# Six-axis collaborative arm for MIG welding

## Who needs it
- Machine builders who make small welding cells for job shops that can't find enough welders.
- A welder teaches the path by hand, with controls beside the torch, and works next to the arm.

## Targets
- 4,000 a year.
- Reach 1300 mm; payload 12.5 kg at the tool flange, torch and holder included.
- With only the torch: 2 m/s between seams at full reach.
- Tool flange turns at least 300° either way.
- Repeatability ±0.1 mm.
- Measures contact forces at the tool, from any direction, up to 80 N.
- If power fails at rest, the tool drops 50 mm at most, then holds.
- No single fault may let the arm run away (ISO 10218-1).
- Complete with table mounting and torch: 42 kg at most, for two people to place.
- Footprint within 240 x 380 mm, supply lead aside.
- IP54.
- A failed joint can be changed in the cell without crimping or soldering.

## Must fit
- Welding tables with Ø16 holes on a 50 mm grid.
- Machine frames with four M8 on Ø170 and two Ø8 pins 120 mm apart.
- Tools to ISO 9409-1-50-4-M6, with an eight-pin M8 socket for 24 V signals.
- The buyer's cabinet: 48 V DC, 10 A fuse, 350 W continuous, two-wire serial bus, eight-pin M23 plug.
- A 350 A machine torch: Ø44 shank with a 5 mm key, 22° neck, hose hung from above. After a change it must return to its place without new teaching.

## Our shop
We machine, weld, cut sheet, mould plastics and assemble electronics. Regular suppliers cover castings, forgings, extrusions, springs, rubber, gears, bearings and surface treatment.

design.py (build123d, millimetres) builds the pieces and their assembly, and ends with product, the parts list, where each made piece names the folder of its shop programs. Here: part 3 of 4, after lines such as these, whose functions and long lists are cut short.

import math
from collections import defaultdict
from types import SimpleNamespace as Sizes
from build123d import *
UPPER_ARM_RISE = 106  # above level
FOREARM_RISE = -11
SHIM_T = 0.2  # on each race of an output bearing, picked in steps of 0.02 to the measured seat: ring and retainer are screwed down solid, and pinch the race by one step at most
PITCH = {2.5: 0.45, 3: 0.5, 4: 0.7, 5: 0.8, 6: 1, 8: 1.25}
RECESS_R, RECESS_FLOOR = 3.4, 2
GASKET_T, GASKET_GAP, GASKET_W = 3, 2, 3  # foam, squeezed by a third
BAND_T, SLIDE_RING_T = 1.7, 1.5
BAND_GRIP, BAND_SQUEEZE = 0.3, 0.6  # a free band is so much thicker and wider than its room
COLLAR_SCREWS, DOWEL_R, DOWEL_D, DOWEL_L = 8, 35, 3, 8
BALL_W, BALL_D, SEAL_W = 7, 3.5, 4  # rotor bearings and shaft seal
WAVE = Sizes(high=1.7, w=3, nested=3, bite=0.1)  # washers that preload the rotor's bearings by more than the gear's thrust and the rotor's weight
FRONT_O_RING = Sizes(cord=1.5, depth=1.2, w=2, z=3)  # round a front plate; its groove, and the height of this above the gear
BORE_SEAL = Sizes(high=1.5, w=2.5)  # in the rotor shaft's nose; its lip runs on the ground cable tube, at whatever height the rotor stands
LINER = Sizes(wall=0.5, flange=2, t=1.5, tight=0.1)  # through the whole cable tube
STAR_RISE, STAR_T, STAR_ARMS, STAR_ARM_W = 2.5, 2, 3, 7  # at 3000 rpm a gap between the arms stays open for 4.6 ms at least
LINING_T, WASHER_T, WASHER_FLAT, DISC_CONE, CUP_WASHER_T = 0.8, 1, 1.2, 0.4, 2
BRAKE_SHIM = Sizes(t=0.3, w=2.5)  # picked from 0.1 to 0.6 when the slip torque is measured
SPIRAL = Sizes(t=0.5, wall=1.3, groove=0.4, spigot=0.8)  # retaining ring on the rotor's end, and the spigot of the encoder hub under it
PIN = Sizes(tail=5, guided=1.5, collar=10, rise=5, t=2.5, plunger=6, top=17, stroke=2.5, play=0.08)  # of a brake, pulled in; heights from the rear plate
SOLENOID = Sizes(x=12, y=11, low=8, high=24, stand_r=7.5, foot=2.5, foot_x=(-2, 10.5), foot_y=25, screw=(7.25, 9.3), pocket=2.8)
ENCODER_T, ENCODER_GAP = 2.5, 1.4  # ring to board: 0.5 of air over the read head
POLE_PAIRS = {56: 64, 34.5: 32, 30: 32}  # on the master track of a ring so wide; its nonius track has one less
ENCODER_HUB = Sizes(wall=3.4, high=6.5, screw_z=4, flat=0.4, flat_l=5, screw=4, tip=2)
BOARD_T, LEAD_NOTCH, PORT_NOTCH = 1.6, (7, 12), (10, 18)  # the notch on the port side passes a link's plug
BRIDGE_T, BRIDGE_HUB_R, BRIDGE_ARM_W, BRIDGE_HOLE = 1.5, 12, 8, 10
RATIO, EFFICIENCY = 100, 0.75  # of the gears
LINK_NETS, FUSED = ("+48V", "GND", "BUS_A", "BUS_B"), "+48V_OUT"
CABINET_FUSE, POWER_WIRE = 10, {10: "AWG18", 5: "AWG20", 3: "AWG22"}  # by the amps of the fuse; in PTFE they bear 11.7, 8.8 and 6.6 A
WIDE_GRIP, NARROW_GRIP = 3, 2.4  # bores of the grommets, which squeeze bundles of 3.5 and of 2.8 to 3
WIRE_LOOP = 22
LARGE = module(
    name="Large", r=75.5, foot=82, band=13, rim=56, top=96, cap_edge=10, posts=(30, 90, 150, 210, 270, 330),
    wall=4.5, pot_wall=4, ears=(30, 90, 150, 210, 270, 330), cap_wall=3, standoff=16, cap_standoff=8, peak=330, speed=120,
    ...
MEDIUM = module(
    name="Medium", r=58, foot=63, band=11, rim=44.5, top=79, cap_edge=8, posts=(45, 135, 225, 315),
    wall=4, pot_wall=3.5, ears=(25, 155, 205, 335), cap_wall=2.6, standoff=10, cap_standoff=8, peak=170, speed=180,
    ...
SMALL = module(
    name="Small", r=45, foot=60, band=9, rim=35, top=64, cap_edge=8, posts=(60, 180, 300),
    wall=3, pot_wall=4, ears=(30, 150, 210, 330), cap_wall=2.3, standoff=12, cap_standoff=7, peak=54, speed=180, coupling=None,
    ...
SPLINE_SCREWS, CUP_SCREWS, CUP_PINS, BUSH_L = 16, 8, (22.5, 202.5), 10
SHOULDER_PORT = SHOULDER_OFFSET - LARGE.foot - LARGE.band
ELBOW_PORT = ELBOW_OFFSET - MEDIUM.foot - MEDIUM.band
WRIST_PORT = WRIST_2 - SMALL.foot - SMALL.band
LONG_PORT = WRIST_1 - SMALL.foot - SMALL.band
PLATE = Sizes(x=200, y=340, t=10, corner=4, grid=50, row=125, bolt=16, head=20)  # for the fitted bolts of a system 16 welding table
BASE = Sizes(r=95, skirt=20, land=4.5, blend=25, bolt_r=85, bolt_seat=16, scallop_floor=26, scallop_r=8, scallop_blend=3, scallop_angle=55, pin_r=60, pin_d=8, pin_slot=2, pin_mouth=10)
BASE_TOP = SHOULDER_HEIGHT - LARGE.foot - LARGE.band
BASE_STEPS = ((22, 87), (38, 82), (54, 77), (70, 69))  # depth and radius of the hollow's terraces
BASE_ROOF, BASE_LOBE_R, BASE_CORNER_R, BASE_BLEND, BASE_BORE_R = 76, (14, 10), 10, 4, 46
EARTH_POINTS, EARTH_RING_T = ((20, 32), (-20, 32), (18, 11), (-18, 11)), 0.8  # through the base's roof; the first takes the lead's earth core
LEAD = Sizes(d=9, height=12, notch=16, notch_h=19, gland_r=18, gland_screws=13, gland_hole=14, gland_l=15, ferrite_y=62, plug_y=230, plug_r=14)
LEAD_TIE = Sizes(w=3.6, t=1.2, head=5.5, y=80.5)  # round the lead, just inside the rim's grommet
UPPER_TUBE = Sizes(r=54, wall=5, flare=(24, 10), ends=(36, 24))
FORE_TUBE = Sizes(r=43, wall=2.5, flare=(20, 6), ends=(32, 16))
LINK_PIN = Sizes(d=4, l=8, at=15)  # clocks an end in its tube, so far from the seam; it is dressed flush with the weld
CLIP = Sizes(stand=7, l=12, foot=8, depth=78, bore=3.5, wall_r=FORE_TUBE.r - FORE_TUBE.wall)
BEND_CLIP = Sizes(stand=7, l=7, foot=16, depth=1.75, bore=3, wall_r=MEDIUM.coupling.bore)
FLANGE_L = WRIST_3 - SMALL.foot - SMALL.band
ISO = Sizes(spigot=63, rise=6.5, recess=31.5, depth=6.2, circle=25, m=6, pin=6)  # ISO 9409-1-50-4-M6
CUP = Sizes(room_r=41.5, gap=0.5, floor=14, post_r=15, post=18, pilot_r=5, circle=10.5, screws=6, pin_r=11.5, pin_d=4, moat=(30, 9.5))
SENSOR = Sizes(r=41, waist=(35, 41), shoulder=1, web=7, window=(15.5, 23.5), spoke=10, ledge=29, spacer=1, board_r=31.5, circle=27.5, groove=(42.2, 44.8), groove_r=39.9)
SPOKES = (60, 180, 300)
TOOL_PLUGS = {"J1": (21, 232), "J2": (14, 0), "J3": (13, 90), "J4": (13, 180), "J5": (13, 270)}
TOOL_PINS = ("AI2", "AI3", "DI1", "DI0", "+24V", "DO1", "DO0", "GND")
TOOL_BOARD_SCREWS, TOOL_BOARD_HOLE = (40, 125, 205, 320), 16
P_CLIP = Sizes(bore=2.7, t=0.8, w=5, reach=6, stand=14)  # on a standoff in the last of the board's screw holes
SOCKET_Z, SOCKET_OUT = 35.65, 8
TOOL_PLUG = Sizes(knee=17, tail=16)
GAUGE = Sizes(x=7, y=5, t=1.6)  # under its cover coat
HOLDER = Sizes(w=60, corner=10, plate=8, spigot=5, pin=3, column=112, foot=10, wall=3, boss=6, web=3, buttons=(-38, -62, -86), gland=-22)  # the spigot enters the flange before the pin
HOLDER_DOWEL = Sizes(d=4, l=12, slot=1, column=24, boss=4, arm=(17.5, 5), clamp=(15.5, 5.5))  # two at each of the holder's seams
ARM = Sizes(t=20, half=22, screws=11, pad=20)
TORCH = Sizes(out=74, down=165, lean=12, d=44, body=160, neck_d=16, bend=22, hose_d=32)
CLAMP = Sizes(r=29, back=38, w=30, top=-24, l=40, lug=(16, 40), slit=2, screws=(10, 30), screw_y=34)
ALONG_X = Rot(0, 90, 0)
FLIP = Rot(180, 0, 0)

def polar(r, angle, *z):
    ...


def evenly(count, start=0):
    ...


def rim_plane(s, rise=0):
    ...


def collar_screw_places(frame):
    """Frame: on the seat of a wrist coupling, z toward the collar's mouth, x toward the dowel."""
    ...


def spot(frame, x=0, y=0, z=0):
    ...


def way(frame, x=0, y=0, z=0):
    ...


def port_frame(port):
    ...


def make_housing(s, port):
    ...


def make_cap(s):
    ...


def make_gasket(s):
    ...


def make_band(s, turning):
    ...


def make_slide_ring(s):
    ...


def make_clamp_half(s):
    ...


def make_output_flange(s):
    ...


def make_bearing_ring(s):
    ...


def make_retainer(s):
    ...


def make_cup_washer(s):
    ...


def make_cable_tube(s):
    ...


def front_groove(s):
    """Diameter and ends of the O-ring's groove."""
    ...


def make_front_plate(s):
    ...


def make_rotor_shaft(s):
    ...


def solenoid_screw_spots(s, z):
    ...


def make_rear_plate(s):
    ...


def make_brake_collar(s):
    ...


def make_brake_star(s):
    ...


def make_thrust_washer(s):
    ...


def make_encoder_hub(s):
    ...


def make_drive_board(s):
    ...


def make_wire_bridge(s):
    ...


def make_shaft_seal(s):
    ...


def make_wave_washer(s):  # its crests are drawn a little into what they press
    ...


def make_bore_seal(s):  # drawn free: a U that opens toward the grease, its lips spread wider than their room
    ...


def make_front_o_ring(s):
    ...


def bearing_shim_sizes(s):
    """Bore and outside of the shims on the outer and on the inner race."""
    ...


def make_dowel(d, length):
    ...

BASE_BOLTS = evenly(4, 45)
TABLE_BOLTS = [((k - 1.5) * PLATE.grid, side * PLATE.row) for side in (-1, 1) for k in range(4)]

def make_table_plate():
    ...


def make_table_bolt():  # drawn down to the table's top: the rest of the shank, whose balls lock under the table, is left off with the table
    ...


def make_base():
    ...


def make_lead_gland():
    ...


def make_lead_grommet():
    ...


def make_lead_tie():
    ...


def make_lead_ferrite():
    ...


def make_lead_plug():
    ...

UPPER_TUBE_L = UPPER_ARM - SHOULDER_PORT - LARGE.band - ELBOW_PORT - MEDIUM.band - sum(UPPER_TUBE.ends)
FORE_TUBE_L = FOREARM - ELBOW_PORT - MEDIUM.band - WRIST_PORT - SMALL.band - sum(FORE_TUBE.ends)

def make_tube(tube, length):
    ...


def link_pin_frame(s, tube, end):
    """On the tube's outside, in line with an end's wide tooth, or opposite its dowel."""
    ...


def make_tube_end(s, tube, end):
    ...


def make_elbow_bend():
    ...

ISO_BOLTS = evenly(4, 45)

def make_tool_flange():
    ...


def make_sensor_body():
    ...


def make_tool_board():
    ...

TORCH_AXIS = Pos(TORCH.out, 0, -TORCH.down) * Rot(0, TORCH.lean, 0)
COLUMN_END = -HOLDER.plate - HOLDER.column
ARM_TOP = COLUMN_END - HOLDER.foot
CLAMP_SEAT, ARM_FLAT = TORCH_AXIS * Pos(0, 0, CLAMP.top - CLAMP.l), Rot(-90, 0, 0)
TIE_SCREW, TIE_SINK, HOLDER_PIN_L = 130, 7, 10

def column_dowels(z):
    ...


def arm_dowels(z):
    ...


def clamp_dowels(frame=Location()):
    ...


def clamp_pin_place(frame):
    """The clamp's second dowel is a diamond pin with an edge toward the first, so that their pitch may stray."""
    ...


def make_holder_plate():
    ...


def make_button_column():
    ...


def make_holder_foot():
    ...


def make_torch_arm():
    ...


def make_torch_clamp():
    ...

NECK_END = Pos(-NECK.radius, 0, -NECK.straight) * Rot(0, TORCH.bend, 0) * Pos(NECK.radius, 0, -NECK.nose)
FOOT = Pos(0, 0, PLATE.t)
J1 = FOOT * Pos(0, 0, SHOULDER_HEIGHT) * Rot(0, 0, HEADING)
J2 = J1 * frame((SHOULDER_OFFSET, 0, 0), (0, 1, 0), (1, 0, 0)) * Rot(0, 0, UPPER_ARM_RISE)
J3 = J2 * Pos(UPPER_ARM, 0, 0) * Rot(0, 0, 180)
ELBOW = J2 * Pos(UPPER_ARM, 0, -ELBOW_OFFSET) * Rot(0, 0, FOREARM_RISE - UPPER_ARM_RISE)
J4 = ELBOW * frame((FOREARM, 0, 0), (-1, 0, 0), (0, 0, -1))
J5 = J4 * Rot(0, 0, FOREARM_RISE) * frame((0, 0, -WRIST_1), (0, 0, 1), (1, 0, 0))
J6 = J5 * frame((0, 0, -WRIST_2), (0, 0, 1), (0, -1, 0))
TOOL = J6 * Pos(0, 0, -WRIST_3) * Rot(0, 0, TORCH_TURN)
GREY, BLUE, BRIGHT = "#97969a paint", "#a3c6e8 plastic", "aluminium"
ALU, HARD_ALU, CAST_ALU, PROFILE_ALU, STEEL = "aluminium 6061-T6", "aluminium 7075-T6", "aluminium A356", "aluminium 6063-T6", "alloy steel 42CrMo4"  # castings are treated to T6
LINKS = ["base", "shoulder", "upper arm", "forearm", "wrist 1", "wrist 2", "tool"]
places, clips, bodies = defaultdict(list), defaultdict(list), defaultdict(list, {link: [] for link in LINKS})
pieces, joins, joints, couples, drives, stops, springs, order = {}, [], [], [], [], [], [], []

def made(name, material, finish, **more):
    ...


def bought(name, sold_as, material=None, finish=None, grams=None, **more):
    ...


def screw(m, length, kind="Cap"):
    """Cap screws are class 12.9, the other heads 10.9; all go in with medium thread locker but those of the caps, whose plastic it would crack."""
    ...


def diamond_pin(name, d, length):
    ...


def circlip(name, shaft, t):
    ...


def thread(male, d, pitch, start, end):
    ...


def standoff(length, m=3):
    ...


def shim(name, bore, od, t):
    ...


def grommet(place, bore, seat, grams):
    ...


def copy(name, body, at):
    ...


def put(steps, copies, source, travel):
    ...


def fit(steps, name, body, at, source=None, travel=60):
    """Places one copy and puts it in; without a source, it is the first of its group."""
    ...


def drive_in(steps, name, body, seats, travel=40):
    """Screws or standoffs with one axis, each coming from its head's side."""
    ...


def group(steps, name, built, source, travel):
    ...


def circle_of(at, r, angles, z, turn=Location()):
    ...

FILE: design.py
def build_module(name, s, housing_name, at, seat, fixed, output):
    """One joint. at: its housing, on the body `fixed`; seat: the coupling that its output flange meets, on the body `output`."""
    steps, size, rotor, slipping, pin = [], s.name, f"{name} rotor", f"{name} brake star", f"{name} brake pin"
    out, top, under, deep = seat * Pos(0, 0, s.band + s.foot), way(at, z=1), way(at, z=-1), s.foot + s.top
    g, m, b = s.gear, s.motor, s.ball
    motor = f"frameless torque motor {m.od} x {m.stack}, bore {m.bore}, {m.torque} N m, {m.per_amp} N m/A rms, 48 V"
    reducer = f"strain wave reducer, high-torque cup component set {g.size}, {RATIO} to 1, rated {g.rated} N m, with large-bore wave generator"
    roller = f"crossed roller bearing {s.roller.bore} x {s.roller.od} x {s.roller.w}, split outer ring, {s.roller.kn} kN"

    def level(z, on=at):
        return on * Pos(0, 0, z)

    def ball_bearing(unit, z, source):
        rings = [copy(bought(f"{size} ball bearing {ring} ring", b.code, "bearing steel", "ground steel", grams), body, level(z))
                 for ring, body, grams in (("outer", fixed, round(0.28 * b.od)), ("inner", rotor, round(0.48 * b.bore)))]
        put(unit, rings, source, 60)
        return rings

    # gear and output bearing: the flexspline is still round when it meets the circular spline
    housing = fit(steps, made(housing_name, CAST_ALU, GREY), fixed, at)
    fit(steps, bought(f"{size} circular spline", reducer, "cast iron", "grey steel", g.grams[0]), fixed, level(s.z_spline), under, s.foot)
    drive_in(steps, screw(g.m, g.screw), fixed, circle_of(at, g.circle, evenly(SPLINE_SCREWS), s.z_spline, FLIP), deep)
    built, sealed = [], []
    flange = fit(built, made(f"{size} output flange", *((STEEL, "bright steel") if s.coupling else (HARD_ALU, BRIGHT))), output, out)
    tube = fit(built, made(f"{size} cable tube", "stainless steel 304", "stainless steel"), output, at * Rot(0, 0, s.key_angle), top)  # its glue sets once the rotor's bush has centred it
    liner = fit(built, bought(f"{size} wire liner", f"PTFE sleeve {s.tube.bore} x {LINER.wall} with a flanged end, cut to length", "PTFE", "white plastic"), output, level(s.z_ceiling), under, deep)
    ring = fit(sealed, made(f"{size} bearing ring", STEEL, "blackened steel"), fixed, level(s.z_outer_seat - s.ring.t))
    lip = fit(sealed, bought(f"{size} output seal", f"slim rotary lip seal {2 * s.flange.shoulder:g} x {s.flange.seal_od}", "rubber NBR", "black rubber", s.ring.t), fixed, level(s.z_outer_seat - s.ring.t), top)
    group(built, f"{name} bearing ring", sealed, top, deep)
    outer, inner = bearing_shim_sizes(s)
    fit(built, shim(f"{size} outer shim", *outer, SHIM_T), fixed, level(s.z_outer_seat), top, deep)
    races = [copy(bought(f"{size} roller bearing {side} ring", roller, "bearing steel", "ground steel", grams), body, level(s.z_roller))
             for side, body, grams in zip(("outer", "inner"), (fixed, output), s.roller.grams)]
    put(built, races, top, deep)
    r = s.retainer
    fit(built, shim(f"{size} inner shim", *inner, SHIM_T), output, level(s.z_retainer), top, deep)
    fit(built, made(f"{size} retainer", "steel C45", "blackened steel"), output, level(s.z_inner_seat, out), top, deep)
    drive_in(built, screw(r.m, r.screw, "Countersunk"), output, circle_of(out, r.circle, evenly(r.n), s.z_inner_seat + r.t))
    # the pilot alone centres the cup; the pins are pressed in by their shanks, lands square to the radius, so that they only key it
    dowel_pin = diamond_pin(f"{size} cup pin", *g.pin)
    pins = drive_in(built, dowel_pin, output, circle_of(out, g.pin_circle, CUP_PINS, s.z_cup - g.pin[1] / 2, Rot(0, 0, CUP_PINS[0])), deep)
    cup = fit(built, bought(f"{size} flexspline", reducer, "alloy steel", "bright steel", g.grams[1]), output, level(s.z_cup, out), top, deep)
    fit(built, made(f"{size} cup washer", "steel C45", "blackened steel"), output, level(s.z_cup + g.boss_t, out), top, deep)
    drive_in(built, screw(g.boss_m, g.boss_screw), output, circle_of(out, g.boss_circle, evenly(CUP_SCREWS), s.z_cup + g.boss_t + CUP_WASHER_T), 60)
    if not s.coupling:
        clocking_pin(built, flange, seat, output)
    group(steps, f"{name} output unit", built, under, deep)
    drive_in(steps, screw(s.ring.m, s.ring.screw), fixed, circle_of(at, s.ring.circle, evenly(s.ring.n, 180 / s.ring.n), s.z_outer_seat - s.ring.t, FLIP))

    # motor: the wave generator goes into the gear last, on the rotor, which is turned slowly meanwhile; the wave washers hold the rear bearing against its plate.
    # No bond is broken for service: with the output unit off, the wave generator is pulled, and the rotor leaves through the stator with both its bearings
    built, sealed = [], []
    shaft = fit(built, made(f"{size} rotor shaft", STEEL, "bright steel"), rotor, at)
    magnets = fit(built, bought(f"{size} motor rotor", motor, "steel ring with neodymium magnets", "nickel", m.grams[2]), rotor, level(s.z_stack), top)
    bush = fit(built, bought(f"{size} tail bush", f"plain bearing bush {s.tube.od} x {s.tube.bush} x {BUSH_L}, PTFE lined", "bronze", "bronze", s.tube.od // 5), rotor, level(s.z_encoder + ENCODER_T - BUSH_L), top)
    nose = bought(f"{size} bore seal", f"slim rotary U-cup lip seal {s.tube.od} x {s.tube.od + 2 * BORE_SEAL.high:g} x {BORE_SEAL.w}", "rubber FKM", "black rubber")
    bore_seal = fit(built, nose, rotor, level(s.z_nose), under)
    front, rear = ball_bearing(built, s.z_front, under), ball_bearing(built, s.z_rear, top)
    front_plate = fit(sealed, made(f"{size} front plate", ALU, BRIGHT), fixed, at)
    seal = fit(sealed, bought(f"{size} shaft seal", f"rotary shaft seal {b.bore} x {b.seal_od} x {SEAL_W}", "rubber NBR", "black rubber", 2), fixed, level(s.z_gear + SEAL_W) * FLIP, under)
    groove, ends = front_groove(s)
    fit(sealed, bought(f"{size} front O-ring", f"O-ring {math.floor(groove)} x {FRONT_O_RING.cord}", "rubber NBR", "black rubber"), fixed, level(sum(ends) / 2), under)
    wave = f"wave spring washer for a {b.od} mm bearing seat, {s.wave.waves} waves, {s.wave.t} thick, free height {s.wave.free}, {s.wave.newtons} N"
    for k in range(WAVE.nested):
        fit(sealed, bought(f"{size} wave washer", wave, "spring steel", "blackened steel", flexible=True), fixed, level(s.z_front - WAVE.high + k * s.wave.t), top)
    group(built, f"{name} front plate", sealed, under, 60)
    cam = fit(built, bought(f"{size} wave generator", reducer, "bearing steel", "bright steel", g.grams[2]), rotor, level(s.z_spline), under)
    fit(built, circlip(f"{size} gear circlip", s.cam_d, s.circlip_t), rotor, level(s.z_spline - s.circlip_t), under)
    group(steps, f"{name} rotor unit", built, top, deep)
    stator = copy(bought(f"{size} motor stator", motor, "laminated silicon steel", "steel", m.grams[0]), fixed, level(s.z_stack))
    winding = bought(f"{size} motor winding", motor, "copper, potted", "copper", m.grams[1] / 2)
    windings = [copy(winding, fixed, level(s.z_stack) * FLIP), copy(winding, fixed, level(s.z_stack_top))]
    put(steps, [stator, *windings], top, deep)
    fit(steps, made(f"{size} rear plate", "aluminium A380", BRIGHT), fixed, level(s.z_pot), top, s.top)
    drive_in(steps, screw(3, 10), fixed, circle_of(at, s.ear_r, s.ears, s.z_deck))

    # brake: a disc spring presses the ground star between two linings, on a collar and a washer that both slide on the shaft's flats; it holds the full load, and slips at half the gear's momentary limit
    brake_collar = fit(steps, made(f"{size} brake collar", "steel C45", "bright steel"), rotor, level(s.z_deck), top, s.top)
    friction_ring = bought(f"{size} brake lining", f"friction ring for a slip hub, {b.bore} x {s.lining_od} x {LINING_T}", "aramid in phenolic resin", "brown plastic", 1)
    lining = fit(steps, friction_ring, rotor, level(s.z_star - LINING_T), top, s.top)
    star = fit(steps, made(f"{size} brake star", "steel C45", "ground steel"), slipping, level(s.z_star) * Rot(0, 0, s.brake_angle + 180 / STAR_ARMS), top, s.top)
    top_lining = fit(steps, friction_ring, rotor, level(s.z_star + STAR_T), top, s.top)
    washer = fit(steps, made(f"{size} thrust washer", "steel C45", "bright steel"), rotor, level(s.z_washer), top, s.top)
    disc = f"disc spring {s.disc.od} x {s.disc.bore} x {s.disc.t}, free height {s.disc.free}, {s.disc.newtons} N"
    fit(steps, bought(f"{size} disc spring", disc, "spring steel", "blackened steel", round(0.15 * s.disc.od * s.disc.t), flexible=True), rotor, level(s.z_disc), top, s.top)
    fit(steps, shim(f"{size} brake shim", s.tail_d, s.tail_d + 2 * BRAKE_SHIM.w, BRAKE_SHIM.t), rotor, level(s.z_shim), top, s.top)
    rings = [f"nonius magnet ring {od} on a steel back, {POLE_PAIRS[od]} and {POLE_PAIRS[od] - 1} pole pairs" for od in s.encoders]  # so fine a field dies out within the board's thickness
    built = []
    carrier = fit(built, made(f"{size} encoder hub", "free-cutting steel 11SMnPb30", "bright steel"), rotor, at)
    fast = fit(built, bought(f"{size} motor encoder ring", rings[0], "stainless steel", "black steel", round(s.encoders[0] ** 2 / 120)), rotor, level(s.z_encoder), top, 20)
    group(steps, f"{name} motor encoder", built, top, s.top)
    spiral = bought(f"{size} brake circlip", f"external spiral retaining ring, a circlip without lugs, {s.tail_d} x {SPIRAL.t}", "spring steel", "blackened steel", flexible=True)
    clip = fit(steps, spiral, rotor, level(s.z_spiral), top, s.top)
    brake = level(s.z_deck) * Rot(0, 0, s.brake_angle) * Pos(s.pin_r, 0, 0)
    solenoid = f"locking solenoid 12 V 1.5 W, pin sprung out without power; pulls 2.2 N over its stroke of {PIN.stroke} at 48 V for 0.1 s"
    unit = [copy(bought("Brake solenoid", solenoid, "steel frame, copper coil", "zinc steel", 17), fixed, brake),
            copy(bought("Brake pin", solenoid, "hardened steel", "bright steel", 4.5), pin, brake),
            copy(bought("Brake spring", solenoid, "spring steel", "steel", 0.03), fixed, brake * Pos(0, 0, PIN.top))]
    put(steps, unit, top, s.top)
    drive_in(steps, screw(3, 6), fixed, [at * Pos(*p) for p in solenoid_screw_spots(s, s.z_deck + SOLENOID.foot)])

    # drive board, output encoder and wire bridge
    board = fit(steps, made(f"{size} drive board", "FR4", "green"), fixed, level(s.z_board), top, s.top)
    drive_in(steps, standoff(s.standoff), fixed, circle_of(at, s.post_r, s.posts, s.z_parts))
    hub = level(s.z_ring) * Rot(0, 0, s.key_angle)  # it slides down the tube onto a 0.5 feeler on the read head, and is locked there
    radial = Pos(0, 0, ENCODER_HUB.screw_z) * ALONG_X
    tapping = [{"male": False, "d": 3, "pitch": PITCH[3], "from": spot(radial, z=s.tube.od / 2 + ENCODER_HUB.wall), "to": spot(radial, z=s.tube.od / 2)}]
    fit(steps, bought(f"{size} output encoder ring", rings[1] + ", with hub", "stainless steel", "black steel", round(s.encoders[1] ** 2 / 100), threads=tapping), output, hub, top)
    set_screw = bought("Encoder screw", f"set screw with flat point M3 x {ENCODER_HUB.screw}, ISO 4026", "steel", "blackened steel", threads=[thread(True, 3, PITCH[3], 0, 0.5 - ENCODER_HUB.screw)])
    drive_in(steps, set_screw, output, [hub * radial * Pos(0, 0, s.tube.od / 2 - ENCODER_HUB.flat + ENCODER_HUB.screw)], 6)
    built = []
    fit(built, made(f"{size} wire bridge", "aluminium 5052-H32", BRIGHT), fixed, level(s.z_bridge))
    collet = fit(built, grommet("Bridge", WIDE_GRIP if s is LARGE else NARROW_GRIP, f"a {BRIDGE_HOLE} mm hole in {BRIDGE_T} sheet", 0.4), fixed, level(s.z_bridge), top, 10)
    group(steps, f"{name} bridge", built, top, 60)
    pillars = drive_in(steps, standoff(s.cap_standoff), fixed, circle_of(at, s.post_r, s.posts, s.z_bridge + BRIDGE_T))

    joins.extend([a, c, "press"] for a, c in ((seal, front_plate), (front[1], shaft), (rear[1], shaft), (bush, shaft), (cam, shaft), (bore_seal, shaft), (lip, ring), (liner, tube)))
    joins.extend([cup_pin, flange, "press"] for cup_pin in pins)
    joins.extend([a, c, "glue"] for a, c in ((stator, housing), (magnets, shaft), (fast, carrier), (tube, flange), (lining, brake_collar), (top_lining, washer)))
    joins.append([clip, shaft, "clamp"])
    carried = LINKS.index(fixed) > LINKS.index(output)  # at J1 and J2 the output stands and the housing turns
    parent, child = (output, fixed) if carried else (fixed, output)
    joints.append({"name": name, "type": "hinge", "on": parent, "moves": child, "at": spot(at, z=s.z_roller), "axis": top, "range": RANGES[name]})
    joints.append({"name": rotor, "type": "hinge", "on": fixed, "moves": rotor, "at": spot(at), "axis": top})
    joints.append({"name": f"{name} brake slip", "type": "hinge", "on": rotor, "moves": slipping, "at": spot(at, z=s.z_star), "axis": top, "holds_by": [top_lining, star]})
    joints.append({"name": f"{name} brake", "type": "slide", "on": fixed, "moves": pin, "at": spot(brake, z=PIN.rise), "axis": under, "range": [0, PIN.stroke]})
    stops.extend({"joint": f"{name} brake", "at": end, "between": [unit[1], unit[0]]} for end in (0, PIN.stroke))
    springs.append({"copy": unit[2], "from": [fixed, spot(brake, z=SOLENOID.high - 1)], "to": [pin, spot(brake, z=PIN.top)]})
    couples.append({"follows": rotor, "drive": name, "ratio": RATIO if carried else -RATIO, "between": [cam, cup], "unit": True})
    drives.append({"joint": name, "by": [stator, magnets], "rated": s.rated, "peak": s.peak, "speed": s.speed, "brake": True})  # peak: the controller's limit
    return Sizes(name=name, s=s, at=at, body=fixed, steps=steps, board=board, winding=windings[1], solenoid=unit[0], brake=brake, grommet=collet, last=pillars[-1])


def close_notch(unit, bore):
    """Once the link's plug has come up through the board's notch, a slit grommet is pushed in round its wires."""
    name = grommet("Notch", bore, f"an {PORT_NOTCH[1]} mm edge notch", 0.6)
    unit.notch = fit(order, name, unit.body, unit.at * Pos(unit.s.way_r, 0, unit.s.z_board), way(unit.at, z=1), 40)


def clocking_pin(steps, spigot, seat, body):
    pin = fit(steps, bought("Clocking pin", f"ISO2338 {DOWEL_D}x{DOWEL_L}"), body, seat * Pos(DOWEL_R, 0, -DOWEL_L / 2), way(seat, z=-1), 15)
    joins.append([pin, spigot, "press"])


def couple(s, seat, body, turning):
    """Closes a coupling with its clamp or its radial screws, and stretches the band over it."""
    if c := s.coupling:
        sides = (seat, seat * Rot(0, 0, 180))
        for side in sides:
            fit(order, made(f"{s.name} clamp half", HARD_ALU, BRIGHT), body, side * Pos(0, 0, s.band / 2), way(side, y=1), s.r + 10)
        for side in sides:
            drive_in(order, screw(c.m, c.screw), body, [side * Pos(c.offset, c.seat, s.band / 2) * Rot(-90, 0, 0)], 60)
    else:
        for at in collar_screw_places(seat):
            drive_in(order, screw(3, 10, "Countersunk"), body, [at * Pos(0, 0, -0.2)], 15)
    rings = [copy(made(f"{s.name} slide ring", "acetal (POM)", "light grey plastic", flexible=True), body, seat * Pos(0, 0, s.band - SLIDE_RING_T))] if turning else []
    rings.append(copy(made(f"{s.name} {'joint' if turning else 'tube'} band", "rubber NBR", "black rubber"), body, seat * Pos(0, 0, -BAND_SQUEEZE / 2)))
    order.extend({"put": [ring], "in_place": "opened"} for ring in rings)  # the slit slide ring is wound into the gap; the rubber band is stretched over the housing


def build_tube(name, tube, body, ends):
    """A tube with its two welded ends and their wire clips; each end is (name, size, seat of its coupling)."""
    steps = []
    middle = fit(steps, made(name, PROFILE_ALU, BRIGHT), body, ends[0][2] * Pos(0, 0, ends[0][1].band + tube.ends[0]))
    for k, (end_name, s, seat) in enumerate(ends):
        end = fit(steps, made(end_name, ALU, BRIGHT), body, seat * Pos(0, 0, s.band), way(seat, z=-1), 30)
        at = seat * Pos(0, 0, s.band) * link_pin_frame(s, tube, k)
        pin = fit(steps, bought("Link pin", f"aluminium dowel pin {LINK_PIN.d} x {LINK_PIN.l}", ALU, BRIGHT), body, at, way(at, z=1), 15)
        joins.extend(([pin, middle, "press"], [end, middle, "weld"]))  # orbital TIG butt weld, dressed flush; a fixture holds both finished ends by their couplings meanwhile
    if not s.coupling:
        clocking_pin(steps, end, seat, body)
    for _, _, seat in ends:
        at = seat * Pos(tube.r - tube.wall - CLIP.stand, 0, CLIP.depth)
        clip = copy(bought("Wire clip", f"self-adhesive locking cable clip for {CLIP.bore} mm", "PA6", "white plastic", 0.6), body, at)
        steps.append({"put": [clip], "path": [way(at, x=-20), way(at, z=-CLIP.depth - 20)]})
        joins.append([clip, middle, "glue"])
        clips[body].append((clip, at))
    return steps


FOLD = FOREARM_RISE - UPPER_ARM_RISE
ELBOW_LIMIT = 160  # each way from the stretched arm; the joint itself turns 360, but beyond this the wrist meets the shoulder
RANGES = {**dict.fromkeys(("J1", "J2", "J4", "J5", "J6"), [-360, 360]), "J3": [-ELBOW_LIMIT - FOLD, ELBOW_LIMIT - FOLD]}
BASE_SEAT, SHOULDER_SEAT, UPPER_SEAT = FOOT * Pos(0, 0, BASE_TOP), J1 * port_frame(SHOULDER_PORT), J2 * port_frame(SHOULDER_PORT)
ELBOW_SEAT, BEND_SEAT, FORE_SEAT = J3 * port_frame(ELBOW_PORT), ELBOW * Pos(0, 0, ELBOW_PORT), ELBOW * port_frame(ELBOW_PORT)
WRIST_SEATS = (J4 * port_frame(WRIST_PORT), J5 * port_frame(LONG_PORT), J6 * port_frame(WRIST_PORT), TOOL * Pos(0, 0, FLANGE_L) * Rot(0, 0, 180))
ABOVE, BELOW = [0, 0, 1], [0, 0, -1]

# plate and base
table_plate = fit(order, made("Table plate", ALU, BRIGHT), "base", Location())
table_bolts = drive_in(order, bought("Table bolt", "countersunk fitted clamping bolt for a system 16 welding table", "steel", "blackened steel"), "base", [Pos(x, y, PLATE.t) for x, y in TABLE_BOLTS])
joins.extend([bolt, table_plate, "rests"] for bolt in table_bolts)  # dropped into their countersinks; it is the table that they lock in
for side in (1, -1):
    joins.append([fit(order, bought("Base pin", f"ISO2338 {BASE.pin_d}x16"), "base", Pos(side * BASE.pin_r, 0, 1), ABOVE, 20), table_plate, "press"])
built, ROOF, LEAD_LINE = [], FOOT * Pos(0, 0, BASE_STEPS[-1][0]), FOOT * Pos(0, 0, LEAD.height) * Rot(-90, 0, 0)
base = fit(built, made("Base", ALU, BRIGHT), "base", FOOT)
gland = fit(built, bought("Lead gland", "flanged EMC cable gland for 9 mm screened cable", "brass", "nickel", 40), "base", ROOF, BELOW, 80)
drive_in(built, screw(3, 8, "Button"), "base", circle_of(ROOF, LEAD.gland_screws, (60, 240), -3, FLIP), 80)
EARTH = FOOT * Pos(*EARTH_POINTS[0], BASE_ROOF)
earth_screws = drive_in(built, screw(3, 8, "Button"), "base", [EARTH * Pos(0, 0, EARTH_RING_T), *(FOOT * Pos(x, y, BASE_ROOF) for x, y in EARTH_POINTS[1:])])
rim_grommet = fit(built, bought("Lead grommet", "slit slide-in rubber grommet for 9 mm cable", "rubber", "black rubber", 4), "base", FOOT, BELOW, 25)
fit(built, bought("Lead tie", f"cable tie {LEAD_TIE.w} x 140, nylon", "PA6", "black plastic", 0.3), "base", LEAD_LINE * Pos(0, 0, LEAD_TIE.y), BELOW, 30)
LEAD_PLUG = Pos(0, LEAD.plug_y, LEAD.plug_r) * Rot(-90, 0, 0)
fit(built, bought("Lead ferrite", "clip-on ferrite sleeve 9 x 24 x 28", "ferrite", "black plastic", 50), "base", LEAD_LINE * Pos(0, 0, LEAD.ferrite_y), BELOW, 30)
lead_plug = fit(built, bought("Lead plug", "M23 cable coupling, 8 pins", "brass", "nickel", 120), "base", LEAD_PLUG, ABOVE, 30)
group(order, "base unit", built, ABOVE, 30)
drive_in(order, screw(8, 25), "base", circle_of(FOOT, BASE.bolt_r, BASE_BOLTS, BASE.bolt_seat), 100)

# the arm, from the base outward
M1 = build_module("J1", LARGE, "Large housing", J1, BASE_SEAT, "shoulder", "base")
group(order, "J1 module", M1.steps, ABOVE, 30)
couple(LARGE, BASE_SEAT, "base", True)
M2 = build_module("J2", LARGE, "Large housing", J2, SHOULDER_SEAT, "upper arm", "shoulder")
group(order, "J2 module", M2.steps, way(SHOULDER_SEAT, z=1), 30)
couple(LARGE, SHOULDER_SEAT, "shoulder", True)
close_notch(M1, WIDE_GRIP)
built = build_tube("Upper tube", UPPER_TUBE, "upper arm", [("Upper tube root", LARGE, UPPER_SEAT), ("Upper tube tip", MEDIUM, ELBOW_SEAT)])
group(order, "upper tube unit", built, way(UPPER_SEAT, z=1), 30)
couple(LARGE, UPPER_SEAT, "upper arm", False)
close_notch(M2, WIDE_GRIP)
M3 = build_module("J3", MEDIUM, "Medium housing", J3, BEND_SEAT, "upper arm", "forearm")
group(order, "J3 module", M3.steps, way(ELBOW_SEAT, z=-1), 30)
couple(MEDIUM, ELBOW_SEAT, "upper arm", False)
close_notch(M3, WIDE_GRIP)
elbow_bend = fit(order, made("Elbow bend", CAST_ALU, GREY), "forearm", ELBOW, way(BEND_SEAT, z=-1), 30)
couple(MEDIUM, BEND_SEAT, "forearm", True)
BEND_HOLD = FORE_SEAT * Pos(BEND_CLIP.wall_r - BEND_CLIP.stand, 0, BEND_CLIP.depth)
bend_clip = fit(order, bought("Bend clip", f"self-adhesive locking cable clip for {BEND_CLIP.bore} mm", "PA6", "white plastic", 0.5), "forearm", BEND_HOLD, way(BEND_HOLD, z=1), 30)
joins.append([bend_clip, elbow_bend, "glue"])
built = build_tube("Forearm tube", FORE_TUBE, "forearm", [("Forearm tube root", MEDIUM, FORE_SEAT), ("Forearm tube tip", SMALL, WRIST_SEATS[0])])
group(order, "forearm tube unit", built, way(FORE_SEAT, z=1), 30)
couple(MEDIUM, FORE_SEAT, "forearm", False)
M4 = build_module("J4", SMALL, "Small housing", J4, WRIST_SEATS[1], "forearm", "wrist 1")
group(order, "J4 module", M4.steps, way(WRIST_SEATS[0], z=-1), 30)
couple(SMALL, WRIST_SEATS[0], "forearm", False)
close_notch(M4, NARROW_GRIP)
M5 = build_module("J5", SMALL, "Long port housing", J5, WRIST_SEATS[2], "wrist 1", "wrist 2")
group(order, "J5 module", M5.steps, way(WRIST_SEATS[1], z=-1), 30)
couple(SMALL, WRIST_SEATS[1], "wrist 1", True)
close_notch(M5, NARROW_GRIP)
M6 = build_module("J6", SMALL, "Small housing", J6, WRIST_SEATS[3], "wrist 2", "tool")
group(order, "J6 module", M6.steps, way(WRIST_SEATS[2], z=-1), 30)
couple(SMALL, WRIST_SEATS[2], "wrist 2", True)
close_notch(M6, NARROW_GRIP)
MODULES = (M1, M2, M3, M4, M5, M6)

# tool flange: its cup hangs on the hub of the sensor, so that every load passes the three spokes
built, WEB = [], TOOL * Pos(0, 0, CUP.post + SENSOR.web)
sensor = fit(built, made("Sensor body", HARD_ALU, BRIGHT), "tool", TOOL)
GAUGES = [WEB * Rot(0, 0, a) * Pos(sum(SENSOR.window) / 2, 0, 0) for a in SPOKES]
gauges = [fit(built, bought("Strain gauge", "silicon strain gauge, one half bridge for bending and one for shear, 1 kilohm, with leads", "polyimide", "orange plastic", 0.1), "tool", at, ABOVE) for at in GAUGES]
joins.extend([gauge, sensor, "glue"] for gauge in gauges)
fit(built, bought("Sensor O-ring", "O-ring 79.5 x 2", "rubber NBR", "black rubber", 1), "tool", TOOL * Pos(0, 0, sum(SENSOR.groove) / 2), BELOW, 40)
pinned = []
tool_flange = fit(pinned, made("Tool flange", ALU, BRIGHT), "tool", TOOL)
joins.append([fit(pinned, bought("Sensor pin", f"ISO2338 {CUP.pin_d}x{DOWEL_L}"), "tool", TOOL * Pos(CUP.pin_r, 0, CUP.post - DOWEL_L / 2), ABOVE, 40), tool_flange, "press"])
group(built, "pinned flange", pinned, BELOW, 40)
drive_in(built, screw(4, 14), "tool", circle_of(WEB, CUP.circle, evenly(CUP.screws, 30), 0), 60)
drive_in(built, bought("Board spacer", "spacer 2.7 x 5 x 1", "PA6", "white plastic"), "tool", circle_of(TOOL, SENSOR.circle, TOOL_BOARD_SCREWS, SENSOR.ledge))
TOOL_PARTS = SENSOR.ledge + SENSOR.spacer + BOARD_T
tool_board = fit(built, made("Tool board", "FR4", "green"), "tool", TOOL * Pos(0, 0, TOOL_PARTS - BOARD_T), ABOVE)
*board_screws, clip_post = circle_of(TOOL, SENSOR.circle, TOOL_BOARD_SCREWS, TOOL_PARTS)
drive_in(built, screw(2.5, 6), "tool", board_screws)
drive_in(built, standoff(P_CLIP.stand, 2.5), "tool", [clip_post])
CLIP_SEAT = clip_post * Pos(0, 0, P_CLIP.stand) * Rot(0, 0, TOOL_BOARD_SCREWS[-1])
p_clip = fit(built, bought("Tool clip", f"screw-down locking cable clamp for {P_CLIP.bore} mm", "PA6", "white plastic", flexible=True), "tool", CLIP_SEAT, ABOVE)
drive_in(built, screw(2.5, 6), "tool", [CLIP_SEAT * Pos(0, 0, 2 * P_CLIP.t)])
SOCKET = TOOL * Pos(SMALL.r, 0, SOCKET_Z) * ALONG_X
socket = fit(built, bought("Tool socket", "M8 panel socket, 8 pins, with leads", "brass", "nickel", 5, threads=[thread(True, 8, 0.5, 0, -6), thread(True, 8, 1, 2, SOCKET_OUT)]), "tool", SOCKET, way(SOCKET, z=1), 15)
group(order, "flange unit", built, BELOW, 30)
couple(SMALL, WRIST_SEATS[3], "tool", True)

# caps
for unit in MODULES:
    s, top = unit.s, way(unit.at, z=1)
    fit(order, made(f"{s.name} cap gasket", "foam", "black rubber"), unit.body, unit.at * rim_plane(s, (GASKET_GAP - GASKET_T) / 2).location, top)  # closed-cell EPDM
    fit(order, made(f"{s.name} cap", "PC-ABS", BLUE), unit.body, unit.at, top, 75)
    drive_in(order, screw(3, 6, "Button"), unit.body, circle_of(unit.at, s.post_r, s.posts, s.z_cap_seat + RECESS_FLOOR), 25)


# holder and torch: each dowel is pressed into one side of its seam, so the holder comes apart by hand once the tie screws are out
def dowel(steps, seats, into, side):
    pins = [copy(bought("Holder dowel", f"ISO2338 {HOLDER_DOWEL.d}x{HOLDER_DOWEL.l}"), "tool", TOOL * at * Pos(0, 0, -HOLDER_DOWEL.l / 2)) for at in seats]
    put(steps, pins, way(TOOL * seats[0], z=side), 20)
    joins.extend([pin, into, "press"] for pin in pins)


built, TORCH_AT, CLAMP_AT = [], TOOL * TORCH_AXIS, TOOL * CLAMP_SEAT
torch_arm = fit(built, made("Torch arm", ALU, BRIGHT), "tool", TOOL * ARM_FLAT.inverse())
dowel(built, clamp_dowels(CLAMP_SEAT)[:1], torch_arm, 1)
clamp_pin = fit(built, diamond_pin("Torch clamp pin", HOLDER_DOWEL.d, HOLDER_DOWEL.l), "tool", clamp_pin_place(CLAMP_AT), way(TORCH_AT, x=1), 20)
joins.append([clamp_pin, torch_arm, "press"])
dowel(built, arm_dowels(ARM_TOP), torch_arm, 1)
torch_clamp = fit(built, made("Torch clamp", PROFILE_ALU, "#1f1f22 anodised"), "tool", CLAMP_AT, way(TORCH_AT, x=1), 20)
drive_in(built, screw(6, 30), "tool", [CLAMP_AT * Pos(-CLAMP.back - ARM.pad, 0, z) * Rot(0, -90, 0) for z in CLAMP.screws])
holder_foot = fit(built, made("Holder foot", ALU, BRIGHT), "tool", TOOL * Pos(0, 0, ARM_TOP), ABOVE, 20)
drive_in(built, screw(6, 20), "tool", [TOOL * Pos(x, 0, COLUMN_END) for x in (ARM.screws, -ARM.screws)])
holder, built = built, []
column = fit(built, made("Button column", PROFILE_ALU, BRIGHT), "tool", TOOL)
dowel(built, column_dowels(COLUMN_END), column, -1)
dowel(built, column_dowels(-HOLDER.plate), column, 1)
BUTTONS = [TOOL * Pos(-HOLDER.w / 2, 0, z) * Rot(0, -90, 0) for z in HOLDER.buttons]
button = bought("Teach button", "panel push button M12, 24 V, normally open, with leads", "plastic and brass", "#b5271d plastic", 8, threads=[thread(True, 12, 0.75, 0, -6)])
buttons = [fit(built, button, "tool", at, way(at, z=1), 25) for at in BUTTONS]
BUTTON_GLAND = TOOL * Pos(HOLDER.w / 2, 0, HOLDER.gland) * ALONG_X
button_gland = fit(built, bought("Button gland", "cable gland M8 x 1 for 4 mm cable", "brass", "nickel", 7, threads=[thread(True, 8, 1, 0, -5)]), "tool", BUTTON_GLAND, way(BUTTON_GLAND, z=1), 15)
group(holder, "button unit", built, ABOVE, 20)
holder_plate = fit(holder, made("Holder plate", ALU, BRIGHT), "tool", TOOL, ABOVE, 20)
holder_pin = fit(holder, bought("Holder pin", f"ISO2338 {ISO.pin}x{HOLDER_PIN_L}"), "tool", TOOL * Pos(ISO.circle, 0, HOLDER.pin - HOLDER_PIN_L), ABOVE, 20)
joins.append([holder_pin, holder_plate, "press"])
group(order, "holder unit", holder, BELOW, 20)
drive_in(order, screw(6, TIE_SCREW), "tool", circle_of(TOOL, ISO.circle, ISO_BOLTS, ARM_TOP + TIE_SINK, FLIP), 140)
tool_plug = fit(order, bought("Tool plug", "M8 cable plug, 8 pins, angled", "TPU and brass", "black plastic", 5, threads=[thread(False, 8, 1, 2.5, SOCKET_OUT)]), "tool", SOCKET, way(SOCKET, z=1), 15)
TORCH_NAME, NECK_AT = "MIG machine torch 350 A, 22 degree neck, with hose package", TORCH_AT * Pos(0, 0, -TORCH.body)
torch = copy(bought("Torch body", TORCH_NAME, "brass in an insulating shell", "#2a2a2c plastic", 650), "tool", TORCH_AT)
hose = copy(bought("Torch hose", TORCH_NAME, "rubber", "black rubber", 550), "tool", TOOL)
order.append({"put": [torch, hose], "from": way(TORCH_AT, z=1), "travel": 140})
drive_in(order, screw(5, 16), "tool", [CLAMP_AT * Pos(CLAMP.lug[0] / 2, -CLAMP.screw_y, z) * ALONG_X for z in CLAMP.screws], 25)
joins.append([torch_clamp, torch, "clamp"])
fit(order, bought("Torch neck", TORCH_NAME, "copper", "black paint", 80), "tool", NECK_AT, way(NECK_AT, z=-1), 20)
nozzle = fit(order, bought("Torch nozzle", TORCH_NAME, "copper", "#3a3230 paint", 60), "tool", NECK_AT * NECK_END, way(NECK_AT * NECK_END, z=-1), 20)

# ================================================================ wiring
# Rails: 48 V from the controller's cabinet through the base lead, 7.3 A (350 W) without end. It passes from board to board, and each board has a fuse for what lies beyond it:
#   10 A in the cabinet, base and shoulder (AWG18), 5 A in the elbow (AWG20), 3 A in each wrist (AWG22).
#   Each drive board makes 12 V (gate drivers), 5 V (encoders) and 3.3 V (controllers). The tool board makes its own 3.3 V and, apart from it, a switched and limited 24 V 1 A.
# Motors: three half bridges, 100 V, on each joint's board, socket J3; large and medium windings have two leads a phase. Phase currents, without end and for seconds:
#   17.8 and 21 A (base, shoulder), 13.3 and 16.2 A (elbow), 3.9 and 5.5 A (wrist). At full speed the back-EMF's crest is 36 V (wrist 33), of the 45.6 V that a bridge gives.
#   A thermistor at the bridges and a heat model of the winding cut the current back.
# Brakes: socket J4, through two switches in series; 48 V 0.5 A for 0.1 s pulls the pin, then it is pulsed down to 12 V 0.125 A.
# Encoders: both read heads of a joint sit on its board, 19 bits (56 mm rings) or 18. The drive's controller reads the motor's; a second controller reads the output's
#   and the phase currents, checks the first, and can cut gate drivers and brake on its own.
# Force sensor: three gauges on the tool board's J3 to J5 (4, 5 and 6 ways) give bending and shear of each spoke, six components in all.
# Teach buttons: tool inputs DI0, DI1 and AI2 through the M8 socket. Data: RS-485, closed on the tool board; twisted wherever it lies still.
# Links: a joint is wired and tested on the bench, with the wires through its axis and both their plugs on. On the arm only the finished plug at their far end is led
#   through the neighbour's port and notch, so a joint is changed without drawing a contact; the base lead alone gets its plug on the arm, once it is pushed straight up J1's tube.
#   Between the two grips of a joint the four wires lie loose in PTFE, and each twists by itself: 1700 degrees a metre at most in AWG18, which bears 2020, and 2110 in AWG22, which bears 2990.
# Earth: the base lead's earth core is screwed to the base, and its screen ends in the gland. The torch is insulated from its clamp.
# Stop: the stop button and its contactors are in the cabinet; the arm is slowed, then they cut the 48 V, the bridges go dead and the springs throw in the brake pins.
#   The cabinet's braking resistor stays on the arm's side of the contactors, and holds the rail to 52 V.
harnesses = []


def harness(name, after, ends, runs, wires, **more):
    harnesses.append(dict(name=name, after=after, ends=ends, runs=runs, wires=wires, **more))


def plug(board, ref, **more):
    return {"board": board, "ref": ref, **more}


def leads(on, at, pitch, by="lead", **more):
    """Wires that leave a bought unit along the z of a frame, side by side along its y."""
    return {"on": on, "by": by, "at": spot(at), "out": way(at, z=1), "row": way(at, y=1), "pitch": pitch, **more}


def grip(by, at):
    return {"by": by, "at": spot(at), "along": way(at, z=1)}


def strip(at, body):
    return {"by": "strip", "at": spot(at), "along": way(at, z=1), "row": way(at, y=1), "pitch": 1.5, "body": body}


def arch(at, start, end, z):
    """The top of a loop between two places (radius, angle)."""
    return spot(at, *((a + b) / 2 for a, b in zip(polar(*start), polar(*end))), z)

def link_wires(amps, fuse, supply="+48V"):
    """Fine-stranded wire for torsion, sized for the fuse before it. Where the four are twisted, they form a star quad with the bus on opposite cores."""
    sizes = (f"{POWER_WIRE[fuse]} PTFE flex red", f"{POWER_WIRE[fuse]} PTFE flex black", "AWG22 PTFE flex white", "AWG22 PTFE flex grey")
    return [[net, f"in.{pin}", f"out.{pin}", size, amps if pin < 3 else 0.06] for pin, (net, size) in enumerate(zip((supply, *LINK_NETS[1:]), sizes), 1)]


def axis_side(unit, end):
    """From socket J1 over to the bridge and down the cable tube, where the wires twist; this plug goes on once they are threaded, on the bench."""
    s, name = unit.s, f"{unit.name} bridge"
    run = [end, s.slack.axis, arch(unit.at, s.plugs["J1"], (0, 0), min(s.top - 6, s.z_parts + 32)), name]
    return Sizes(end=plug(unit.board, "J1", fitted_in_place=True, keyed="by its length"), holds={name: grip(unit.grommet, unit.at * Pos(0, 0, s.z_bridge + BRIDGE_T / 2))},
                 run=run, way=[spot(unit.at, z=s.z_tail - 10), spot(unit.at, z=-s.foot - s.band)])


def port_side(unit, end):
    """From socket J2 through the board's notch, and down past the motor into the side port."""
    s, name = unit.s, f"{unit.name} notch"
    run = [end, s.slack.port, arch(unit.at, s.plugs["J2"], (s.way_r, 0), s.z_parts + WIRE_LOOP), name]
    return Sizes(end=plug(unit.board, "J2", keyed="by its length"), holds={name: {**grip(unit.notch, unit.at * Pos(s.way_r, 0, s.z_board + BOARD_T / 2)), "after": unit.notch}},
                 run=run, way=[spot(unit.at, s.way_r, 0, 16), spot(unit.at, s.way_r + 12, 0, 0)])


def later(side, step):
    """A side that is threaded and plugged at a later step."""
    side.end["after"] = step
    for hold in side.holds.values():
        hold.setdefault("after", step)
    return side


def twisted(via):
    return {"via": via, "cover": "twisted"}


def chain(name, after, source, target, amps, fuse, length, *between, lay=list, supply=f"{FUSED}>+48V", **holds):
    """Power and bus from one plug to the next. length and between lead from the source's grip to the target's, with any points, holds and further lengths."""
    middle = [source.run[-1], length, *source.way, *between, *target.way[::-1], target.run[-1]]
    harness(name, after, {"in": source.end, "out": target.end}, [twisted(source.run), lay(middle), twisted(target.run[::-1])], link_wires(amps, fuse, supply),
            holds={**source.holds, **holds, **target.holds})


side = later(axis_side(M1, "out"), "@J1 module")
LEAD_CORES = (("+48V", "red", LARGE.supply_amps), ("GND", "black", LARGE.supply_amps), ("BUS_A", "white 0.34 mm2", 0.06), ("BUS_B", "grey 0.34 mm2", 0.06), ("PE", "green-yellow", 0))
harness("Base lead", lead_plug,
        {"plug": {"on": lead_plug, "drawn": lead_plug, "by": "M23 8", "at": spot(LEAD_PLUG), "out": way(LEAD_PLUG, z=-1)}, "in": strip(ROOF, "base"), "out": side.end,
         "earth": {"on": earth_screws[0], "by": "ring M3", "at": spot(EARTH), "out": way(EARTH, y=-1), "row": ABOVE}},
        [["plug", 145, "rim", 120, spot(LEAD_LINE, z=LEAD.ferrite_y - 14), "gland", 8, "in"], ["in", 202, *side.way[::-1], side.run[-1]], twisted(side.run[::-1]),
         ["in", 42, spot(FOOT, 8, 4, BASE_ROOF + 8), "earth"]],
        [*link_wires(LARGE.supply_amps, CABINET_FUSE), ["PE", "in.5", "earth.1", "AWG16 PTFE flex green-yellow"]],
        holds={"rim": grip(rim_grommet, LEAD_LINE * Pos(0, 0, BASE.r - 4.5)), "gland": grip(gland, ROOF * Pos(0, 0, -8)), **side.holds},
        cables=[{"kind": "5x1.3 screened robot cable with a twisted pair", "d": LEAD.d, "from": "plug", "to": "in",
                 "cores": [[net, str(pin), str(pin), colour, amps] for pin, (net, colour, amps) in enumerate(LEAD_CORES, 1)]}])
chain("J1 to J2", M2.last, later(port_side(M1, "in"), "@J2 module"), axis_side(M2, "out"), 6, LARGE.fuse, 247)
root, tip = clips["upper arm"]
chain("J2 to J3", tip[0], later(port_side(M2, "in"), "@upper tube unit"), later(port_side(M3, "out"), "@J3 module"), MEDIUM.supply_amps, LARGE.fuse,
      149, "root", 324, "tip", 148, lay=twisted, root=grip(*root), tip=grip(*tip))


def inline_side(end, mate, out, name, clip):
    """One half of the plug pair in the forearm's mouth, with slack to its clip."""
    pair = FORE_SEAT * Pos(-8, 0, 38) * Rot(-90, 0, 0)
    return Sizes(end={"by": "Micro-Fit 2x2", "at": spot(pair), "out": way(pair, z=out), "row": way(pair, x=1), "mates": mate, "body": "forearm", "after": "@forearm tube unit"},
                 holds={name: clip}, run=[end, 80, spot(pair, 18, 0, 22 * out), name], way=[])


root, tip = clips["forearm"]
chain("J3 to forearm", M3.last, axis_side(M3, "in"), inline_side("out", "Forearm to J4.in", 1, "bend", {**grip(bend_clip, BEND_HOLD), "after": bend_clip}), SMALL.supply_amps, MEDIUM.fuse,
      285, spot(ELBOW, z=20), spot(ELBOW, 18, 0, -18))
chain("Forearm to J4", tip[0], inline_side("in", "J3 to forearm.out", -1, "root", grip(*root)), later(port_side(M4, "out"), "@J4 module"), SMALL.supply_amps, MEDIUM.fuse,
      324, "tip", 128, lay=twisted, supply="+48V", tip=grip(*tip))
chain("J4 to J5", M4.last, axis_side(M4, "in"), later(port_side(M5, "out"), "@J5 module"), 1.8, SMALL.fuse, 181)
chain("J5 to J6", M5.last, axis_side(M5, "in"), later(port_side(M6, "out"), "@J6 module"), 1.1, SMALL.fuse, 166)
TOOL_HOLD = CLIP_SEAT * Pos(-P_CLIP.reach, 0, P_CLIP.bore / 2 + P_CLIP.t) * Rot(90, 0, 0)
side = Sizes(end=plug(tool_board, "J1"), holds={"clip": grip(p_clip, TOOL_HOLD)}, run=["out", 48, spot(TOOL, *polar(21, 270, 52)), "clip"], way=[spot(TOOL, *polar(18, 20, 49)), spot(TOOL, *polar(9, 70, 53))])
source = axis_side(M6, "in")
source.way[-1] = spot(J6, z=SMALL.z_ceiling)
chain("J6 to tool", M6.last, source, side, 0.6, SMALL.fuse, 170)

for unit in MODULES:
    s, m = unit.s, unit.s.motor
    radial = unit.at * Rot(0, 0, s.lead_angle)
    phases = [lead for lead in zip("UVW", ("brown", "yellow", "blue")) for _ in range(m.paths)]
    harness(f"{unit.name} motor", unit.winding, {"motor": leads(unit.winding, radial * Pos(m.od / 2 - m.rim, 0, s.z_stack_top + 1.5) * ALONG_X, 1.7), "board": plug(unit.board, "J3", after=unit.board)},
            [["motor", s.slack.motor, spot(radial, s.way_r, 0, s.z_board - 3), arch(unit.at, s.plugs["J3"], (s.way_r, s.lead_angle), s.z_parts + s.motor_loop), "board"]],
            [[f"PHASE_{phase}", f"motor.{pin}", f"board.{pin}", f"{m.wire} PTFE {colour}", round(s.amps / m.paths, 1)] for pin, (phase, colour) in enumerate(phases, 1)])
    harness(f"{unit.name} brake", unit.board, {"coil": leads(unit.solenoid, unit.brake * Pos(0, 3.5, SOLENOID.high) * Rot(0, 0, 90), 2), "board": plug(unit.board, "J4")},
            [["coil", s.slack.brake, arch(unit.at, s.plugs["J4"], (s.pin_r, s.brake_angle), s.z_parts + 16), "board"]],
            [["+48V", "coil.1", "board.1", "AWG26 PTFE red", 0.13], ["BRAKE", "coil.2", "board.2", "AWG26 PTFE black", 0.13]])

for k, (gauge, at, angle) in enumerate(zip(gauges, GAUGES, SPOKES), 1):
    ref, nets = f"J{k + 2}", ("+3V3", f"BEND{k}", f"SHEAR{k}", "GND")
    harness(f"Gauge {k}", tool_board, {"gauge": leads(gauge, at * Pos(-GAUGE.x / 2, 0, GAUGE.t / 2) * Rot(0, -90, 0), 0.7), "board": plug(tool_board, ref)},
            [["gauge", 45, spot(TOOL, *polar(5, angle, TOOL_PARTS)), arch(TOOL, TOOL_PLUGS[ref], (5, angle), TOOL_PARTS + 14), "board"]],
            [[net, f"gauge.{pin}", f"board.{pin}", f"AWG30 PTFE {colour}", 0.01] for pin, (net, colour) in enumerate(zip(nets, ("red", "green", "white", "black")), 1)])
COLOURS = dict(zip(TOOL_PINS, ("white", "brown", "green", "yellow", "grey", "pink", "blue", "red")))
harness("Tool socket", socket, {"socket": leads(socket, SOCKET * Pos(0, 0, -6) * FLIP, 0.8), "board": plug(tool_board, "J2", fitted_in_place=True)},
        [["socket", 31, spot(TOOL, 21, 0, TOOL_PARTS + 14), "board"]],
        [[net, f"socket.{pin}", f"board.{pin}", f"AWG28 PTFE {COLOURS[net]}", 1 if net in ("+24V", "GND") else 0.5 if net.startswith("DO") else 0.1] for pin, net in enumerate(TOOL_PINS, 1)])
TEACH = ("DI0", "DI1", "AI2")
SPLICES = [TOOL * Pos(5, y, -14) * ALONG_X for y in (-7.5, -2.5, 2.5, 7.5)]  # butt crimps in the column's mouth, one for each core, made after the cable is threaded
CORES = (*TEACH, "+24V")
splices = {f"s{k}": {"by": "splice", "at": spot(at), "along": way(at, z=1), "body": "tool"} for k, at in enumerate(SPLICES)}
harness("Teach cable", button_gland,
        {"plug": {"on": socket, "drawn": tool_plug, "by": "M8 8", "at": spot(SOCKET, TOOL_PLUG.tail, 0, TOOL_PLUG.knee), "out": way(SOCKET, z=1), "exit": way(SOCKET, x=1), "after": tool_plug},
         "strip": strip(BUTTON_GLAND * Pos(0, 0, -9) * FLIP, "tool"), **splices},
        [["plug", 68, spot(TOOL, 68, 0, -10), "gland", 13, "strip"], *(["strip", 20, name] for name in splices)],
        [[net, f"strip.{k + 1}", f"s{k}.1", f"0.14 mm2 {COLOURS[net]}", 0.03] for k, net in enumerate(CORES)],
        holds={"gland": grip(button_gland, BUTTON_GLAND * Pos(0, 0, 4))},
        cables=[{"kind": "4x0.14 cable", "d": 4, "from": "plug", "to": "strip", "cores": [[net, str(TOOL_PINS.index(net) + 1), str(k), COLOURS[net], 0.03] for k, net in enumerate(CORES, 1)]}])
harness("Teach buttons", button_gland,
        {**{name: {**end, "along": way(TOOL, x=-1), "mates": f"Teach cable.{name}"} for name, end in splices.items()},
         **{f"b{k}": leads(name, at * Pos(0, 0, -14) * FLIP, 4) for k, (name, at) in enumerate(zip(buttons, BUTTONS))}},
        [*([name, 26, "fork"] for name in splices), ["fork", 22, "b0"], ["fork", 45, "b1"], ["fork", 70, "b2"]],
        [wire for k, net in enumerate(TEACH) for wire in ([net, f"s{k}.1", f"b{k}.1", "AWG26 black", 0.01], ["+24V", "s3.1", f"b{k}.2", "AWG26 red", 0.01])],
        holds={"fork": {"at": spot(TOOL, -6, 0, -28), "along": way(TOOL, z=-1), "body": "tool"}})


# ================================================================ at work: a straight seam of 500 mm along the table
def move(angles, seconds, **more):
    return {"move": {unit.name: angle for unit, angle in zip(MODULES, angles)}, "seconds": seconds, **more}


SEAM = ((6.5, -29.5, 15.6, -0.4, -10.6, 33), (13.9, -25.8, 10.7, -3, -12.2, 25.6), (21.9, -23.2, 7.1, -5.7, -13.8, 17.6),
        (30.1, -21.7, 4.9, -8.5, -15.1, 9.2), (38.3, -21.5, 4.2, -11.3, -16.1, 0.8), (46.1, -22.7, 5, -14, -16.8, -7.4))
SHOW = [move((6.5, -26.9, 20.6, 7.4, -10.6, 33), 0.8), move(SEAM[0], 0.3), *(move(point, 0.4, steady=True) for point in SEAM[1:]),
        move((44, -24, 32, 13, -17, -5), 0.5), move((-20, -50, 165, 60, 40, 30), 1.4), move((0, 0, 0, 0, 0, 0), 1.4)]


def copies(name, piece):
    return [at * piece for at in places[name]]


if __name__ == "__main__":
    assembly = Compound(children=[
        *copies("Table plate", make_table_plate()),  # Table plate
        *copies("Base", make_base()),  # Base
        *copies("Large housing", make_housing(LARGE, SHOULDER_PORT)),  # Large housing
        *copies("Large rotor shaft", make_rotor_shaft(LARGE)),  # Large rotor shaft
        *copies("Large front plate", make_front_plate(LARGE)),  # Large front plate
        *copies("Large rear plate", make_rear_plate(LARGE)),  # Large rear plate
        *copies("Large output flange", make_output_flange(LARGE)),  # Large output flange
        *copies("Large cable tube", make_cable_tube(LARGE)),  # Large cable tube
        *copies("Large bearing ring", make_bearing_ring(LARGE)),  # Large bearing ring
        *copies("Large retainer", make_retainer(LARGE)),  # Large retainer
        *copies("Large cup washer", make_cup_washer(LARGE)),  # Large cup washer
        *copies("Large brake collar", make_brake_collar(LARGE)),  # Large brake collar
        *copies("Large brake star", make_brake_star(LARGE)),  # Large brake star
        *copies("Large thrust washer", make_thrust_washer(LARGE)),  # Large thrust washer
        *copies("Large encoder hub", make_encoder_hub(LARGE)),  # Large encoder hub
        *copies("Large drive board", make_drive_board(LARGE)),  # Large drive board
        *copies("Large wire bridge", make_wire_bridge(LARGE)),  # Large wire bridge
        *copies("Large clamp half", make_clamp_half(LARGE)),  # Large clamp half
        *copies("Large slide ring", make_slide_ring(LARGE)),  # Large slide ring
        *copies("Large joint band", make_band(LARGE, True)),  # Large joint band
        *copies("Upper tube", make_tube(UPPER_TUBE, UPPER_TUBE_L)),  # Upper tube
        *copies("Upper tube root", make_tube_end(LARGE, UPPER_TUBE, 0)),  # Upper tube root
        *copies("Upper tube tip", make_tube_end(MEDIUM, UPPER_TUBE, 1)),  # Upper tube tip
        *copies("Large tube band", make_band(LARGE, False)),  # Large tube band
        *copies("Medium housing", make_housing(MEDIUM, ELBOW_PORT)),  # Medium housing
        *copies("Medium rotor shaft", make_rotor_shaft(MEDIUM)),  # Medium rotor shaft
        *copies("Medium front plate", make_front_plate(MEDIUM)),  # Medium front plate
        *copies("Medium rear plate", make_rear_plate(MEDIUM)),  # Medium rear plate
        *copies("Medium output flange", make_output_flange(MEDIUM)),  # Medium output flange
        *copies("Medium cable tube", make_cable_tube(MEDIUM)),  # Medium cable tube
        *copies("Medium bearing ring", make_bearing_ring(MEDIUM)),  # Medium bearing ring
        *copies("Medium retainer", make_retainer(MEDIUM)),  # Medium retainer
        *copies("Medium cup washer", make_cup_washer(MEDIUM)),  # Medium cup washer
        *copies("Medium brake collar", make_brake_collar(MEDIUM)),  # Medium brake collar
        *copies("Medium brake star", make_brake_star(MEDIUM)),  # Medium brake star
        *copies("Medium thrust washer", make_thrust_washer(MEDIUM)),  # Medium thrust washer
        *copies("Medium encoder hub", make_encoder_hub(MEDIUM)),  # Medium encoder hub
        *copies("Medium drive board", make_drive_board(MEDIUM)),  # Medium drive board
        *copies("Medium wire bridge", make_wire_bridge(MEDIUM)),  # Medium wire bridge
        *copies("Medium clamp half", make_clamp_half(MEDIUM)),  # Medium clamp half
        *copies("Medium tube band", make_band(MEDIUM, False)),  # Medium tube band
        *copies("Elbow bend", make_elbow_bend()),  # Elbow bend
        *copies("Medium slide ring", make_slide_ring(MEDIUM)),  # Medium slide ring
        *copies("Medium joint band", make_band(MEDIUM, True)),  # Medium joint band
        *copies("Forearm tube", make_tube(FORE_TUBE, FORE_TUBE_L)),  # Forearm tube
        *copies("Forearm tube root", make_tube_end(MEDIUM, FORE_TUBE, 0)),  # Forearm tube root
        *copies("Forearm tube tip", make_tube_end(SMALL, FORE_TUBE, 1)),  # Forearm tube tip
        *copies("Small housing", make_housing(SMALL, WRIST_PORT)),  # Small housing
        *copies("Small rotor shaft", make_rotor_shaft(SMALL)),  # Small rotor shaft
        *copies("Small front plate", make_front_plate(SMALL)),  # Small front plate
        *copies("Small rear plate", make_rear_plate(SMALL)),  # Small rear plate
        *copies("Small output flange", make_output_flange(SMALL)),  # Small output flange
        *copies("Small cable tube", make_cable_tube(SMALL)),  # Small cable tube
        *copies("Small bearing ring", make_bearing_ring(SMALL)),  # Small bearing ring
        *copies("Small retainer", make_retainer(SMALL)),  # Small retainer
        *copies("Small cup washer", make_cup_washer(SMALL)),  # Small cup washer
        *copies("Small brake collar", make_brake_collar(SMALL)),  # Small brake collar
        *copies("Small brake star", make_brake_star(SMALL)),  # Small brake star
        *copies("Small thrust washer", make_thrust_washer(SMALL)),  # Small thrust washer
        *copies("Small encoder hub", make_encoder_hub(SMALL)),  # Small encoder hub
        *copies("Small drive board", make_drive_board(SMALL)),  # Small drive board
        *copies("Small wire bridge", make_wire_bridge(SMALL)),  # Small wire bridge
        *copies("Small tube band", make_band(SMALL, False)),  # Small tube band
        *copies("Long port housing", make_housing(SMALL, LONG_PORT)),  # Long port housing
        *copies("Small slide ring", make_slide_ring(SMALL)),  # Small slide ring
        *copies("Small joint band", make_band(SMALL, True)),  # Small joint band
        *copies("Sensor body", make_sensor_body()),  # Sensor body
        *copies("Tool flange", make_tool_flange()),  # Tool flange
        *copies("Tool board", make_tool_board()),  # Tool board
        *copies("Large cap gasket", make_gasket(LARGE)),  # Large cap gasket
        *copies("Large cap", make_cap(LARGE)),  # Large cap
        *copies("Medium cap gasket", make_gasket(MEDIUM)),  # Medium cap gasket
        *copies("Medium cap", make_cap(MEDIUM)),  # Medium cap
        *copies("Small cap gasket", make_gasket(SMALL)),  # Small cap gasket
        *copies("Small cap", make_cap(SMALL)),  # Small cap
        *copies("Holder plate", make_holder_plate()),  # Holder plate
        *copies("Button column", make_button_column()),  # Button column
        *copies("Torch arm", make_torch_arm()),  # Torch arm
        *copies("Torch clamp", make_torch_clamp()),  # Torch clamp
        *copies("Holder foot", make_holder_foot()),  # Holder foot
        *copies("Base pin", make_dowel(BASE.pin_d, 16)),  # Base pin
        *copies("Table bolt", make_table_bolt()),  # Table bolt
        *copies("Lead gland", make_lead_gland()),  # Lead gland
        *copies("Lead grommet", make_lead_grommet()),  # Lead grommet
        *copies("Lead tie", make_lead_tie()),  # Lead tie
        *copies("Lead ferrite", make_lead_ferrite()),  # Lead ferrite
        *copies("Lead plug", make_lead_plug()),  # Lead plug
        *copies("Large shaft seal", make_shaft_seal(LARGE)),  # Large shaft seal
        *copies("Large wave washer", make_wave_washer(LARGE)),  # Large wave washer
        *copies("Large bore seal", make_bore_seal(LARGE)),  # Large bore seal
        *copies("Large front O-ring", make_front_o_ring(LARGE)),  # Large front O-ring
